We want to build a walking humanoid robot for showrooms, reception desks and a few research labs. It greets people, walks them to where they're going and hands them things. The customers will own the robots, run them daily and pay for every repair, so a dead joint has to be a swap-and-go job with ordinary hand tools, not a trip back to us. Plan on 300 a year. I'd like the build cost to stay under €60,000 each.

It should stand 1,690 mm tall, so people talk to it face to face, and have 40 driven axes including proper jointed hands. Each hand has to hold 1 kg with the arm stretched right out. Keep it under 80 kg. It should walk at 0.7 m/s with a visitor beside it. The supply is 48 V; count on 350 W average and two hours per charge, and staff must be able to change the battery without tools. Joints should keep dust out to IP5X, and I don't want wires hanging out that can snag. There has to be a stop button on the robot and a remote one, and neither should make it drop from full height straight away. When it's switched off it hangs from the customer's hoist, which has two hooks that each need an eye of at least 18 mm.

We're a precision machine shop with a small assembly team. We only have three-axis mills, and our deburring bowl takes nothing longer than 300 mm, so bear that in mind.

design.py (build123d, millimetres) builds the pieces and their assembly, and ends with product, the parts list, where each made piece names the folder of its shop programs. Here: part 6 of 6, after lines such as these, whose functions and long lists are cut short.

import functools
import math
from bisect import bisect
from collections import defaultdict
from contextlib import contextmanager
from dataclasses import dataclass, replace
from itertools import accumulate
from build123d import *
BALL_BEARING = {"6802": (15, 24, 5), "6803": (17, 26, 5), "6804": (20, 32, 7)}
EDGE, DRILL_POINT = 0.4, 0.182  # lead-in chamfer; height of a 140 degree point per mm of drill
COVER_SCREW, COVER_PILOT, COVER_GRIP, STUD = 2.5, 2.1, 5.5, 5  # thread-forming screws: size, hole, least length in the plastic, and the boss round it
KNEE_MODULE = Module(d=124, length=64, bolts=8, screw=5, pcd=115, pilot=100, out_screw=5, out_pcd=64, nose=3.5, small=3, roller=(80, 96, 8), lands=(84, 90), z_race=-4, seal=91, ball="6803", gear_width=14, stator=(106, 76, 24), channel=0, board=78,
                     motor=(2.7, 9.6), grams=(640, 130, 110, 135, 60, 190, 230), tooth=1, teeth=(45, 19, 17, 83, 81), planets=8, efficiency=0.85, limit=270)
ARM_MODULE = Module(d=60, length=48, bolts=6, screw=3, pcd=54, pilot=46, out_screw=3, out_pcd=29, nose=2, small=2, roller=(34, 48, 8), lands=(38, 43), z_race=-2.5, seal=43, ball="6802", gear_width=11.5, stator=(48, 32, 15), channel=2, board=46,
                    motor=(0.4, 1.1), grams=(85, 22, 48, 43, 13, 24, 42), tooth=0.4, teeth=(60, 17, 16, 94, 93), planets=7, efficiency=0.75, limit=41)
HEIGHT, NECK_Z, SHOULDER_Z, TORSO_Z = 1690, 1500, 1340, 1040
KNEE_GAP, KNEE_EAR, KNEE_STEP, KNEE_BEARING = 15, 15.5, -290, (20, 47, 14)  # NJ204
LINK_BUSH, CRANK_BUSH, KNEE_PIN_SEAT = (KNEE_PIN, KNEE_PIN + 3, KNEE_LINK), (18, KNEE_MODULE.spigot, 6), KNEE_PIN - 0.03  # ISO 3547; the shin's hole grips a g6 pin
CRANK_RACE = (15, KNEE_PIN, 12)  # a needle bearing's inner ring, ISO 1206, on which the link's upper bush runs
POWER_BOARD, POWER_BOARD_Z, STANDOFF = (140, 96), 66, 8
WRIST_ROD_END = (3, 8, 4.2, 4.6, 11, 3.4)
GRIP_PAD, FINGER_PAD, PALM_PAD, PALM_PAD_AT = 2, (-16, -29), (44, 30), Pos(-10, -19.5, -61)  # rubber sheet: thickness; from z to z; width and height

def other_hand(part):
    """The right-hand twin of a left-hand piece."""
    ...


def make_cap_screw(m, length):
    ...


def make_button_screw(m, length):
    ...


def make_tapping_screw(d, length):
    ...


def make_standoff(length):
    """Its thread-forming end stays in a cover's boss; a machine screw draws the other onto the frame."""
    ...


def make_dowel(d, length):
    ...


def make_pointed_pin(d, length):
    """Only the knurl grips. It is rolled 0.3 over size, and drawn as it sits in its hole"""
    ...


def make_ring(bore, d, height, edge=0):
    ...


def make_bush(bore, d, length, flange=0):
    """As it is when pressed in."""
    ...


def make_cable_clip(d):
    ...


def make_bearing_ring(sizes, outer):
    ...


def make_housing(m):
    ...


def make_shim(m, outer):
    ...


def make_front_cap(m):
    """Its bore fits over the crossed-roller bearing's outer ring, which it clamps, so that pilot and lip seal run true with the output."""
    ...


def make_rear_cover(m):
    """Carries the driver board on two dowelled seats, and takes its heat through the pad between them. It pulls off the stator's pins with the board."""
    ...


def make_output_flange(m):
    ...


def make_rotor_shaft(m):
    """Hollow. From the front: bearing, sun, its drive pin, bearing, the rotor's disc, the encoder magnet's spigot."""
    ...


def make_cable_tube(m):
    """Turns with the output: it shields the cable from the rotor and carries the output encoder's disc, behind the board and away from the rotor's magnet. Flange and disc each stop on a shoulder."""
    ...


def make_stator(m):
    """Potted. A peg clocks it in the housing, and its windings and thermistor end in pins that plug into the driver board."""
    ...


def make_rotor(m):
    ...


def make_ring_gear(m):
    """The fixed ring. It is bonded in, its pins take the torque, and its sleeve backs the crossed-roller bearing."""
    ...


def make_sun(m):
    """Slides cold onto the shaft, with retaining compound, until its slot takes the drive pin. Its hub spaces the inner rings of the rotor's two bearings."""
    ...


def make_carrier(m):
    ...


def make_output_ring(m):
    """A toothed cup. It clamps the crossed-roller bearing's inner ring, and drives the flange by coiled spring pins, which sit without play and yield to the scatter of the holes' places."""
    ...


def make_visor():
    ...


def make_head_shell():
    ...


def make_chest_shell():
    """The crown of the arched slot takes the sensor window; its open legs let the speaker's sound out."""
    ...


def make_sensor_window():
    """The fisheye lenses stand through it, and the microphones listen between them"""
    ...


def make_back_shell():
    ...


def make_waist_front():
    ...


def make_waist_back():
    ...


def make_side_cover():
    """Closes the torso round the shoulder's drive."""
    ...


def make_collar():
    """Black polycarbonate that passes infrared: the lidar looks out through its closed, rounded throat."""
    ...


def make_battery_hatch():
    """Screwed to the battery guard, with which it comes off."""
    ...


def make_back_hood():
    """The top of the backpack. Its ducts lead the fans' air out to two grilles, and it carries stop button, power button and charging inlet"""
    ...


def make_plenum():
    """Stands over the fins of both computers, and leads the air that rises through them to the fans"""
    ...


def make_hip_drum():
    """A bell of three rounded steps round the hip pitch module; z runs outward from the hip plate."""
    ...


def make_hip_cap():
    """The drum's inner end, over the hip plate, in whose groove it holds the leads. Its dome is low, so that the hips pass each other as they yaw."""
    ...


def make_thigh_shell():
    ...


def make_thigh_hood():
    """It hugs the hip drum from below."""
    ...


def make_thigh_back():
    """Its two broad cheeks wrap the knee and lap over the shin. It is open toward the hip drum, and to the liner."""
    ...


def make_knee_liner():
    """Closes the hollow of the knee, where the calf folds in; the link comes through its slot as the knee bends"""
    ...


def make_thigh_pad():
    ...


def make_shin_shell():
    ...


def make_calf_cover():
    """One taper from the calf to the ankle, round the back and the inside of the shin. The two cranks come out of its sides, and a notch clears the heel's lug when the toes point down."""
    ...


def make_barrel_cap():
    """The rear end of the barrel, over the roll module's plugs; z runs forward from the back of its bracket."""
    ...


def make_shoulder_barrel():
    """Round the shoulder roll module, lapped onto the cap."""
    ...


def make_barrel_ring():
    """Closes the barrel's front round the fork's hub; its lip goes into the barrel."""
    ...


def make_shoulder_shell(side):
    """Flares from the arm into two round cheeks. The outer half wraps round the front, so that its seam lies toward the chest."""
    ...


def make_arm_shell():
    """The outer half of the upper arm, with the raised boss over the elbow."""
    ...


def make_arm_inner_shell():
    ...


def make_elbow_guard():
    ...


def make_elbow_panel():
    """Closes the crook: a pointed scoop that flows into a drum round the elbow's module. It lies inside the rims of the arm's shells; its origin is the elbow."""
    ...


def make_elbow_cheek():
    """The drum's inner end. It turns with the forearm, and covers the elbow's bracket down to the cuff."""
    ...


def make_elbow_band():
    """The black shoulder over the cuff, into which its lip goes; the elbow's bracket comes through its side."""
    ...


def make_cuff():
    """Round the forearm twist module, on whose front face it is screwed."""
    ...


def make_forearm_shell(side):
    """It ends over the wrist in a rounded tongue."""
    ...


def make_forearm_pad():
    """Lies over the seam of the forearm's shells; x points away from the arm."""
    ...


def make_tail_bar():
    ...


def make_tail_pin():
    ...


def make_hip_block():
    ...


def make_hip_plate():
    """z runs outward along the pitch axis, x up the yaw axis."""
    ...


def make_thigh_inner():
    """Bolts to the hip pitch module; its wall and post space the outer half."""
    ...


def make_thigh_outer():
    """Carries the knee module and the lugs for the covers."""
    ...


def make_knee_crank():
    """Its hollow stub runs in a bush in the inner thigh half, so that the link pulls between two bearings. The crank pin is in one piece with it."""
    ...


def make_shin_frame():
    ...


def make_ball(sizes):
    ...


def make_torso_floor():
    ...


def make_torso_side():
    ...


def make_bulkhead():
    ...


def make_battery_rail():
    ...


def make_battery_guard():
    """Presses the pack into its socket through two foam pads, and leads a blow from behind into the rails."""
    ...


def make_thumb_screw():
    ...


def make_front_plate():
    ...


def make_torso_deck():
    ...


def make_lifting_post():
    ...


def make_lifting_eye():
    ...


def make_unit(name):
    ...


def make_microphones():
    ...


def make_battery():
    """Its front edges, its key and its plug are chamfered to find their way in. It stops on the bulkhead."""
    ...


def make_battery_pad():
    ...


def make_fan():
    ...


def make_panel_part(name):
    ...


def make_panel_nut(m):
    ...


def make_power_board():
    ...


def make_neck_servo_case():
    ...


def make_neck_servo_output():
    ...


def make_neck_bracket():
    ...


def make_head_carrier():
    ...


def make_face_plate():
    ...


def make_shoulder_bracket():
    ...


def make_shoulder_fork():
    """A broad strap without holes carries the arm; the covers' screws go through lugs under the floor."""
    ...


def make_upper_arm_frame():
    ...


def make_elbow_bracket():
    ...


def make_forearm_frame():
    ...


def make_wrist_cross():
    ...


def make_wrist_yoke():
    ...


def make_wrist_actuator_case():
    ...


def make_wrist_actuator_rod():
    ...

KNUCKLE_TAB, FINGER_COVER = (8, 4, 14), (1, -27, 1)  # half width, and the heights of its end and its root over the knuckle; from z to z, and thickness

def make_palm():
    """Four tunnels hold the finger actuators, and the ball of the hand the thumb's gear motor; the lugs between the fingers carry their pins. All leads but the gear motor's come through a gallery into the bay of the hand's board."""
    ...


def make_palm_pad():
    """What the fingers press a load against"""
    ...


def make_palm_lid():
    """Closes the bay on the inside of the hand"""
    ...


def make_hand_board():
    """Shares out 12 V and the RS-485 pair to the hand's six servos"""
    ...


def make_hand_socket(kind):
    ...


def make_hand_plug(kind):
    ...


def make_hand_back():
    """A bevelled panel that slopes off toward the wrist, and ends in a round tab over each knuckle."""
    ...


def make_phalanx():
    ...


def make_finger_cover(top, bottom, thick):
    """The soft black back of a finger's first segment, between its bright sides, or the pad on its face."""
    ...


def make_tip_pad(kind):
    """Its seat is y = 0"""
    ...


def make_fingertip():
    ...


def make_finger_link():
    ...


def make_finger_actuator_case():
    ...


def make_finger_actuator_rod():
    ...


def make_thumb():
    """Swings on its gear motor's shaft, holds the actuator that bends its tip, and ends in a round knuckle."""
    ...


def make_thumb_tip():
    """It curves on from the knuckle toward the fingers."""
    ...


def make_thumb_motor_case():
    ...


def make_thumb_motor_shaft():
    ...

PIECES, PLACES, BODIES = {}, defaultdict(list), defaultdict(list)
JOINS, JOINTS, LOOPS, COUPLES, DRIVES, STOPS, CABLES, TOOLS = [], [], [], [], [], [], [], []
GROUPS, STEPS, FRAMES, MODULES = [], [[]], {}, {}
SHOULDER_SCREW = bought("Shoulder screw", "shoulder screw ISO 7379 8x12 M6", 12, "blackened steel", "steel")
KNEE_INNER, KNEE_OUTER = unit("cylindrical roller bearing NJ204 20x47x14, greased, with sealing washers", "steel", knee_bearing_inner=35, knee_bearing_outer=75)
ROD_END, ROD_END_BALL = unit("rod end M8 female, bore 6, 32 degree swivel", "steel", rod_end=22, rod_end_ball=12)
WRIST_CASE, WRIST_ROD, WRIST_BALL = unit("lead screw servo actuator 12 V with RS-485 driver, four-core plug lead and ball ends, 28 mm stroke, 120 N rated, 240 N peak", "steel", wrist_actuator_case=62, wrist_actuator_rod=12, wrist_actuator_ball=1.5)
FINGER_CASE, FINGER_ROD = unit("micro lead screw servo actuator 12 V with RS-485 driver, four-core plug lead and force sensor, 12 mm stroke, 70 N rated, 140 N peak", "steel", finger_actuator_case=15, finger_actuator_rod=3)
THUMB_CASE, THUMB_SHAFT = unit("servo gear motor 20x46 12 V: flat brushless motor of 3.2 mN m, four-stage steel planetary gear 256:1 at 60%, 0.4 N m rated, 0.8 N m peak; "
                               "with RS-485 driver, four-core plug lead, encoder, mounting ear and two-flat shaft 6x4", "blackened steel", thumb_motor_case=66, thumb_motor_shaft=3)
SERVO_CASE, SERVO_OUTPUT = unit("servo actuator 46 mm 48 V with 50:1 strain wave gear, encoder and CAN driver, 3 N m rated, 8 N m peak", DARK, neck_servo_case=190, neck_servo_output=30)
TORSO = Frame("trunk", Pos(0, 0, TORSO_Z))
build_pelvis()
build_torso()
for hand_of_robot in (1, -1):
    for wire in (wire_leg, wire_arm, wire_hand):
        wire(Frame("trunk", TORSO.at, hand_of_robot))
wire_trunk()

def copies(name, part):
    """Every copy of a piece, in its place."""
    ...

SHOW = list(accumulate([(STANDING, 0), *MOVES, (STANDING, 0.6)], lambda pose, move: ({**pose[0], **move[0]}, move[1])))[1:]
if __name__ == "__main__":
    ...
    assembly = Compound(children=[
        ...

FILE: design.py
        *copies("Crossed roller 124 outer", make_bearing_ring(KNEE_MODULE.roller, True)),  # Crossed roller 124 outer
        *copies("Output ring 124", make_output_ring(KNEE_MODULE)),  # Output ring 124
        *copies("Front cap 124", make_front_cap(KNEE_MODULE)),  # Front cap 124
        *copies("Lip seal 124", make_ring(KNEE_MODULE.collar, KNEE_MODULE.seal, 2)),  # Lip seal 124
        *copies("Rear cover 124", make_rear_cover(KNEE_MODULE)),  # Rear cover 124
        *copies("Housing 124", make_housing(KNEE_MODULE)),  # Housing 124
        *copies("Stator 124", make_stator(KNEE_MODULE)),  # Stator 124
        *copies("Ring gear 124", make_ring_gear(KNEE_MODULE)),  # Ring gear 124
        *copies("Sun gear 124", make_sun(KNEE_MODULE)),  # Sun gear 124
        *copies("Planet carrier 124", make_carrier(KNEE_MODULE)),  # Planet carrier 124
        *copies("Outer shim 124", make_shim(KNEE_MODULE, True)),  # Outer shim 124
        *copies("Hip plate", make_hip_plate()),  # Hip plate
        *copies("Cable clip 6", make_cable_clip(6)),  # Cable clip 6
        *copies("Screw M5x16", make_cap_screw(5, 16)),  # Screw M5x16
        *copies("Button screw M5x14", make_button_screw(5, 14)),  # Button screw M5x14
        *copies("Hip block", make_hip_block()),  # Hip block
        *copies("Screw M6x30", make_cap_screw(6, 30)),  # Screw M6x30
        *copies("Hip drum", make_hip_drum()),  # Hip drum
        *copies("Hip cap", make_hip_cap()),  # Hip cap
        *copies("Thigh inner L", make_thigh_inner()),  # Thigh inner L
        *copies("Knee bearing inner", make_bearing_ring(KNEE_BEARING, False)),  # Knee bearing inner
        *copies("Knee bearing outer", make_bearing_ring(KNEE_BEARING, True)),  # Knee bearing outer
        *copies("Crank bush", make_bush(*CRANK_BUSH)),  # Crank bush
        *copies("Dowel 5x16", make_dowel(5, 16)),  # Dowel 5x16
        *copies("Screw M5x12", make_cap_screw(5, 12)),  # Screw M5x12
        *copies("Thigh outer L", make_thigh_outer()),  # Thigh outer L
        *copies("Screw M5x18", make_cap_screw(5, 18)),  # Screw M5x18
        *copies("Knee crank", make_knee_crank()),  # Knee crank
        *copies("Crank race", make_ring(*CRANK_RACE, EDGE)),  # Crank race
        *copies("Shin shell L", make_shin_shell()),  # Shin shell L
        *copies("Calf cover L", make_calf_cover()),  # Calf cover L
        *copies("Thigh hood L", make_thigh_hood()),  # Thigh hood L
        *copies("Thigh shell L", make_thigh_shell()),  # Thigh shell L
        *copies("Cover screw 12", make_tapping_screw(COVER_SCREW, 12)),  # Cover screw 12
        *copies("Thigh back L", make_thigh_back()),  # Thigh back L
        *copies("Knee liner L", make_knee_liner()),  # Knee liner L
        *copies("Thigh pad L", make_thigh_pad()),  # Thigh pad L
        *copies("Bearing 6804 inner", make_bearing_ring(BALL_BEARING["6804"], False)),  # Bearing 6804 inner
        *copies("Bearing 6804 outer", make_bearing_ring(BALL_BEARING["6804"], True)),  # Bearing 6804 outer
        *copies("Shin frame R", other_hand(make_shin_frame())),  # Shin frame R
        *copies("Thigh inner R", other_hand(make_thigh_inner())),  # Thigh inner R
        *copies("Thigh outer R", other_hand(make_thigh_outer())),  # Thigh outer R
        *copies("Shin shell R", other_hand(make_shin_shell())),  # Shin shell R
        *copies("Calf cover R", other_hand(make_calf_cover())),  # Calf cover R
        *copies("Thigh hood R", other_hand(make_thigh_hood())),  # Thigh hood R
        *copies("Thigh shell R", other_hand(make_thigh_shell())),  # Thigh shell R
        *copies("Thigh back R", other_hand(make_thigh_back())),  # Thigh back R
        *copies("Knee liner R", other_hand(make_knee_liner())),  # Knee liner R
        *copies("Thigh pad R", other_hand(make_thigh_pad())),  # Thigh pad R
        *copies("Tail bar", make_tail_bar()),  # Tail bar
        *copies("Tail pin", make_tail_pin()),  # Tail pin
        *copies("Screw M6x16", make_cap_screw(6, 16)),  # Screw M6x16
        *copies("Front plate", make_front_plate()),  # Front plate
        *copies("Motion computer", make_unit("Motion computer")),  # Motion computer
        *copies("Converter", make_unit("Converter")),  # Converter
        *copies("Fisheye cameras", make_unit("Fisheye cameras")),  # Fisheye cameras
        *copies("Speaker", make_unit("Speaker")),  # Speaker
        *copies("Brake chopper", make_unit("Brake chopper")),  # Brake chopper
        *copies("Depth camera", make_unit("Depth camera")),  # Depth camera
        *copies("Contactor", make_unit("Contactor")),  # Contactor
        *copies("Microphone array", make_microphones()),  # Microphone array
        *copies("Plenum", make_plenum()),  # Plenum
        *copies("Back hood", make_back_hood()),  # Back hood
        *copies("Stop button", make_panel_part("Stop button")),  # Stop button
        *copies("Panel nut M22", make_panel_nut(22)),  # Panel nut M22
        *copies("Power button", make_panel_part("Power button")),  # Power button
        *copies("Panel nut M16", make_panel_nut(16)),  # Panel nut M16
        *copies("Charging inlet", make_panel_part("Charging inlet")),  # Charging inlet
        *copies("Battery guard", make_battery_guard()),  # Battery guard
        *copies("Battery pad", make_battery_pad()),  # Battery pad
        *copies("Battery hatch", make_battery_hatch()),  # Battery hatch
        *copies("Bulkhead", make_bulkhead()),  # Bulkhead
        *copies("Battery socket", make_unit("Battery socket")),  # Battery socket
        *copies("AI computer", make_unit("AI computer")),  # AI computer
        *copies("Board spacer", make_ring(3.2, 6, STANDOFF)),  # Board spacer
        *copies("Power board", make_power_board()),  # Power board
        *copies("Screw M3x16", make_cap_screw(3, 16)),  # Screw M3x16
        *copies("Torso side L", make_torso_side()),  # Torso side L
        *copies("Battery rail", make_battery_rail()),  # Battery rail
        *copies("Torso side R", other_hand(make_torso_side())),  # Torso side R
        *copies("Battery bolt", make_unit("Battery bolt")),  # Battery bolt
        *copies("Torso floor", make_torso_floor()),  # Torso floor
        *copies("Screw M6x18", make_cap_screw(6, 18)),  # Screw M6x18
        *copies("Side cover L", make_side_cover()),  # Side cover L
        *copies("Elbow bracket", make_elbow_bracket()),  # Elbow bracket
        *copies("Rotor shaft 60", make_rotor_shaft(ARM_MODULE)),  # Rotor shaft 60
        *copies("Rotor 60", make_rotor(ARM_MODULE)),  # Rotor 60
        *copies("Output flange 60", make_output_flange(ARM_MODULE)),  # Output flange 60
        *copies("Cable tube 60", make_cable_tube(ARM_MODULE)),  # Cable tube 60
        *copies("Inner shim 60", make_shim(ARM_MODULE, False)),  # Inner shim 60
        *copies("Crossed roller 60 inner", make_bearing_ring(ARM_MODULE.roller, False)),  # Crossed roller 60 inner
        *copies("Crossed roller 60 outer", make_bearing_ring(ARM_MODULE.roller, True)),  # Crossed roller 60 outer
        *copies("Output ring 60", make_output_ring(ARM_MODULE)),  # Output ring 60
        *copies("Screw M3x10", make_cap_screw(3, 10)),  # Screw M3x10
        *copies("Front cap 60", make_front_cap(ARM_MODULE)),  # Front cap 60
        *copies("Lip seal 60", make_ring(ARM_MODULE.collar, ARM_MODULE.seal, 2)),  # Lip seal 60
        *copies("Rear cover 60", make_rear_cover(ARM_MODULE)),  # Rear cover 60
        *copies("Housing 60", make_housing(ARM_MODULE)),  # Housing 60
        *copies("Stator 60", make_stator(ARM_MODULE)),  # Stator 60
        *copies("Ring gear 60", make_ring_gear(ARM_MODULE)),  # Ring gear 60
        *copies("Sun gear 60", make_sun(ARM_MODULE)),  # Sun gear 60
        *copies("Planet carrier 60", make_carrier(ARM_MODULE)),  # Planet carrier 60
        *copies("Outer shim 60", make_shim(ARM_MODULE, True)),  # Outer shim 60
        *copies("Shoulder fork", make_shoulder_fork()),  # Shoulder fork
        *copies("Upper arm frame", make_upper_arm_frame()),  # Upper arm frame
        *copies("Cuff", make_cuff()),  # Cuff
        *copies("Arm shell L", make_arm_shell()),  # Arm shell L
        *copies("Arm inner shell L", make_arm_inner_shell()),  # Arm inner shell L
        *copies("Elbow guard L", make_elbow_guard()),  # Elbow guard L
        *copies("Cover screw 16", make_tapping_screw(COVER_SCREW, 16)),  # Cover screw 16
        *copies("Elbow band", make_elbow_band()),  # Elbow band
        *copies("Elbow cheek", make_elbow_cheek()),  # Elbow cheek
        *copies("Elbow panel L", make_elbow_panel()),  # Elbow panel L
        *copies("Elbow panel R", other_hand(make_elbow_panel())),  # Elbow panel R
        *copies("Forearm frame", make_forearm_frame()),  # Forearm frame
        *copies("Hand hub", make_unit("Hand hub")),  # Hand hub
        *copies("Wrist cross", make_wrist_cross()),  # Wrist cross
        *copies("Hard pin 4x24", make_dowel(4, 24)),  # Hard pin 4x24
        *copies("Fingertip", make_fingertip()),  # Fingertip
        *copies("Finger link", make_finger_link()),  # Finger link
        *copies("Knurled pin 2x6", make_pointed_pin(2, 6)),  # Knurled pin 2x6
        *copies("Phalanx", make_phalanx()),  # Phalanx
        *copies("Knurled pin 3x14", make_pointed_pin(3, 14)),  # Knurled pin 3x14
        *copies("Finger cover", make_finger_cover(*FINGER_COVER)),  # Finger cover
        *copies("Palm pad", make_palm_pad()),  # Palm pad
        *copies("Thumb pad", make_tip_pad("thumb")),  # Thumb pad
        *copies("Fingertip pad", make_tip_pad("finger")),  # Fingertip pad
        *copies("Finger pad", make_finger_cover(*FINGER_PAD, GRIP_PAD)),  # Finger pad
        *copies("Finger actuator case", make_finger_actuator_case()),  # Finger actuator case
        *copies("Finger actuator rod", make_finger_actuator_rod()),  # Finger actuator rod
        *copies("Knurled pin 2x14", make_pointed_pin(2, 14)),  # Knurled pin 2x14
        *copies("Thumb tip", make_thumb_tip()),  # Thumb tip
        *copies("Thumb", make_thumb()),  # Thumb
        *copies("Knurled pin 3x26", make_pointed_pin(3, 26)),  # Knurled pin 3x26
        *copies("Knurled pin 2x20", make_pointed_pin(2, 20)),  # Knurled pin 2x20
        *copies("Hand board", make_hand_board()),  # Hand board
        *copies("Servo socket", make_hand_socket("Servo")),  # Servo socket
        *copies("Wrist socket", make_hand_socket("Wrist")),  # Wrist socket
        *copies("Palm L", make_palm()),  # Palm L
        *copies("Thumb motor case", make_thumb_motor_case()),  # Thumb motor case
        *copies("Thumb motor shaft", make_thumb_motor_shaft()),  # Thumb motor shaft
        *copies("Knurled pin 3x82", make_pointed_pin(3, 82)),  # Knurled pin 3x82
        *copies("Knurled pin 2x82", make_pointed_pin(2, 82)),  # Knurled pin 2x82
        *copies("Knurled pin 2x78", make_pointed_pin(2, 78)),  # Knurled pin 2x78
        *copies("Cover screw 8", make_tapping_screw(COVER_SCREW, 8)),  # Cover screw 8
        *copies("Servo plug", make_hand_plug("Servo")),  # Servo plug
        *copies("Wrist plug", make_hand_plug("Wrist")),  # Wrist plug
        *copies("Palm lid L", make_palm_lid()),  # Palm lid L
        *copies("Hand back L", make_hand_back()),  # Hand back L
        *copies("Wrist yoke", make_wrist_yoke()),  # Wrist yoke
        *copies("Cover screw 13", make_tapping_screw(2.9, 13)),  # Cover screw 13
        *copies("Hard pin 3x10", make_dowel(3, 10)),  # Hard pin 3x10
        *copies("Wrist actuator case", make_wrist_actuator_case()),  # Wrist actuator case
        *copies("Wrist actuator rod", make_wrist_actuator_rod()),  # Wrist actuator rod
        *copies("Wrist actuator ball", make_ball(WRIST_ROD_END)),  # Wrist actuator ball
        *copies("Screw M3x14", make_cap_screw(3, 14)),  # Screw M3x14
        *copies("Forearm outer shell", make_forearm_shell(1)),  # Forearm outer shell
        *copies("Stand-off 18", make_standoff(18)),  # Stand-off 18
        *copies("Stand-off 14", make_standoff(14)),  # Stand-off 14
        *copies("Forearm inner shell", make_forearm_shell(-1)),  # Forearm inner shell
        *copies("Screw M3x18", make_cap_screw(3, 18)),  # Screw M3x18
        *copies("Forearm pad", make_forearm_pad()),  # Forearm pad
        *copies("Barrel cap", make_barrel_cap()),  # Barrel cap
        *copies("Shoulder barrel", make_shoulder_barrel()),  # Shoulder barrel
        *copies("Barrel ring", make_barrel_ring()),  # Barrel ring
        *copies("Shoulder bracket", make_shoulder_bracket()),  # Shoulder bracket
        *copies("Shoulder inner shell L", make_shoulder_shell(-1)),  # Shoulder inner shell L
        *copies("Shoulder inner shell R", other_hand(make_shoulder_shell(-1))),  # Shoulder inner shell R
        *copies("Shoulder outer shell L", make_shoulder_shell(1)),  # Shoulder outer shell L

        *copies("Shoulder outer shell R", other_hand(make_shoulder_shell(1))),  # Shoulder outer shell R
        *copies("Screw M3x30", make_cap_screw(3, 30)),  # Screw M3x30
        *copies("Side cover R", other_hand(make_side_cover())),  # Side cover R
        *copies("Arm shell R", other_hand(make_arm_shell())),  # Arm shell R
        *copies("Arm inner shell R", other_hand(make_arm_inner_shell())),  # Arm inner shell R
        *copies("Elbow guard R", other_hand(make_elbow_guard())),  # Elbow guard R
        *copies("Palm R", other_hand(make_palm())),  # Palm R
        *copies("Palm lid R", other_hand(make_palm_lid())),  # Palm lid R
        *copies("Hand back R", other_hand(make_hand_back())),  # Hand back R
        *copies("Radio stop", make_unit("Radio stop")),  # Radio stop
        *copies("Fan", make_fan()),  # Fan
        *copies("Screw M3x35", make_cap_screw(3, 35)),  # Screw M3x35
        *copies("Torso deck", make_torso_deck()),  # Torso deck
        *copies("Neck servo case", make_neck_servo_case()),  # Neck servo case
        *copies("Neck servo output", make_neck_servo_output()),  # Neck servo output
        *copies("Lidar", make_unit("Lidar")),  # Lidar
        *copies("Lifting post", make_lifting_post()),  # Lifting post
        *copies("Collar", make_collar()),  # Collar
        *copies("Lifting eye", make_lifting_eye()),  # Lifting eye
        *copies("Neck bracket", make_neck_bracket()),  # Neck bracket
        *copies("Head carrier", make_head_carrier()),  # Head carrier
        *copies("Face plate", make_face_plate()),  # Face plate
        *copies("Face display", make_unit("Face display")),  # Face display
        *copies("Visor", make_visor()),  # Visor
        *copies("Stand-off 8", make_standoff(8)),  # Stand-off 8
        *copies("Head shell", make_head_shell()),  # Head shell
        *copies("Waist front", make_waist_front()),  # Waist front
        *copies("Waist back", make_waist_back()),  # Waist back
        *copies("Chest shell", make_chest_shell()),  # Chest shell
        *copies("Stand-off 10", make_standoff(10)),  # Stand-off 10
        *copies("Stand-off 16", make_standoff(16)),  # Stand-off 16
        *copies("Sensor window", make_sensor_window()),  # Sensor window
        *copies("Back shell", make_back_shell()),  # Back shell
        *copies("Battery", make_battery()),  # Battery
        *copies("Thumb screw", make_thumb_screw()),  # Thumb screw
    ])
    product = {"name": "Humanoid robot, 1690 mm, 40 axes", "yearly": 300, "pieces": PIECES, "bodies": BODIES, "joins": JOINS, "joints": JOINTS, "stops": STOPS, "loops": LOOPS, "couples": COUPLES,
               "drives": DRIVES, "tools": TOOLS, "cables": CABLES, "order": GROUPS + STEPS[0], "balances": True, "show": [{"move": move, "seconds": seconds} for move, seconds in SHOW],
               "spec": {"size": [None, None, HEIGHT], "grams": 70200, "volts": 48, "watts": 350, "run_hours": 2,
                        "loads": [{"on": tool["on"], "at": tool["at"], "newtons": 10} for tool in TOOLS] + [{"on": f"Lifting eye-{k}", "newtons": 345, "way": [0, 0, 1]} for k in (1, 2)]}}
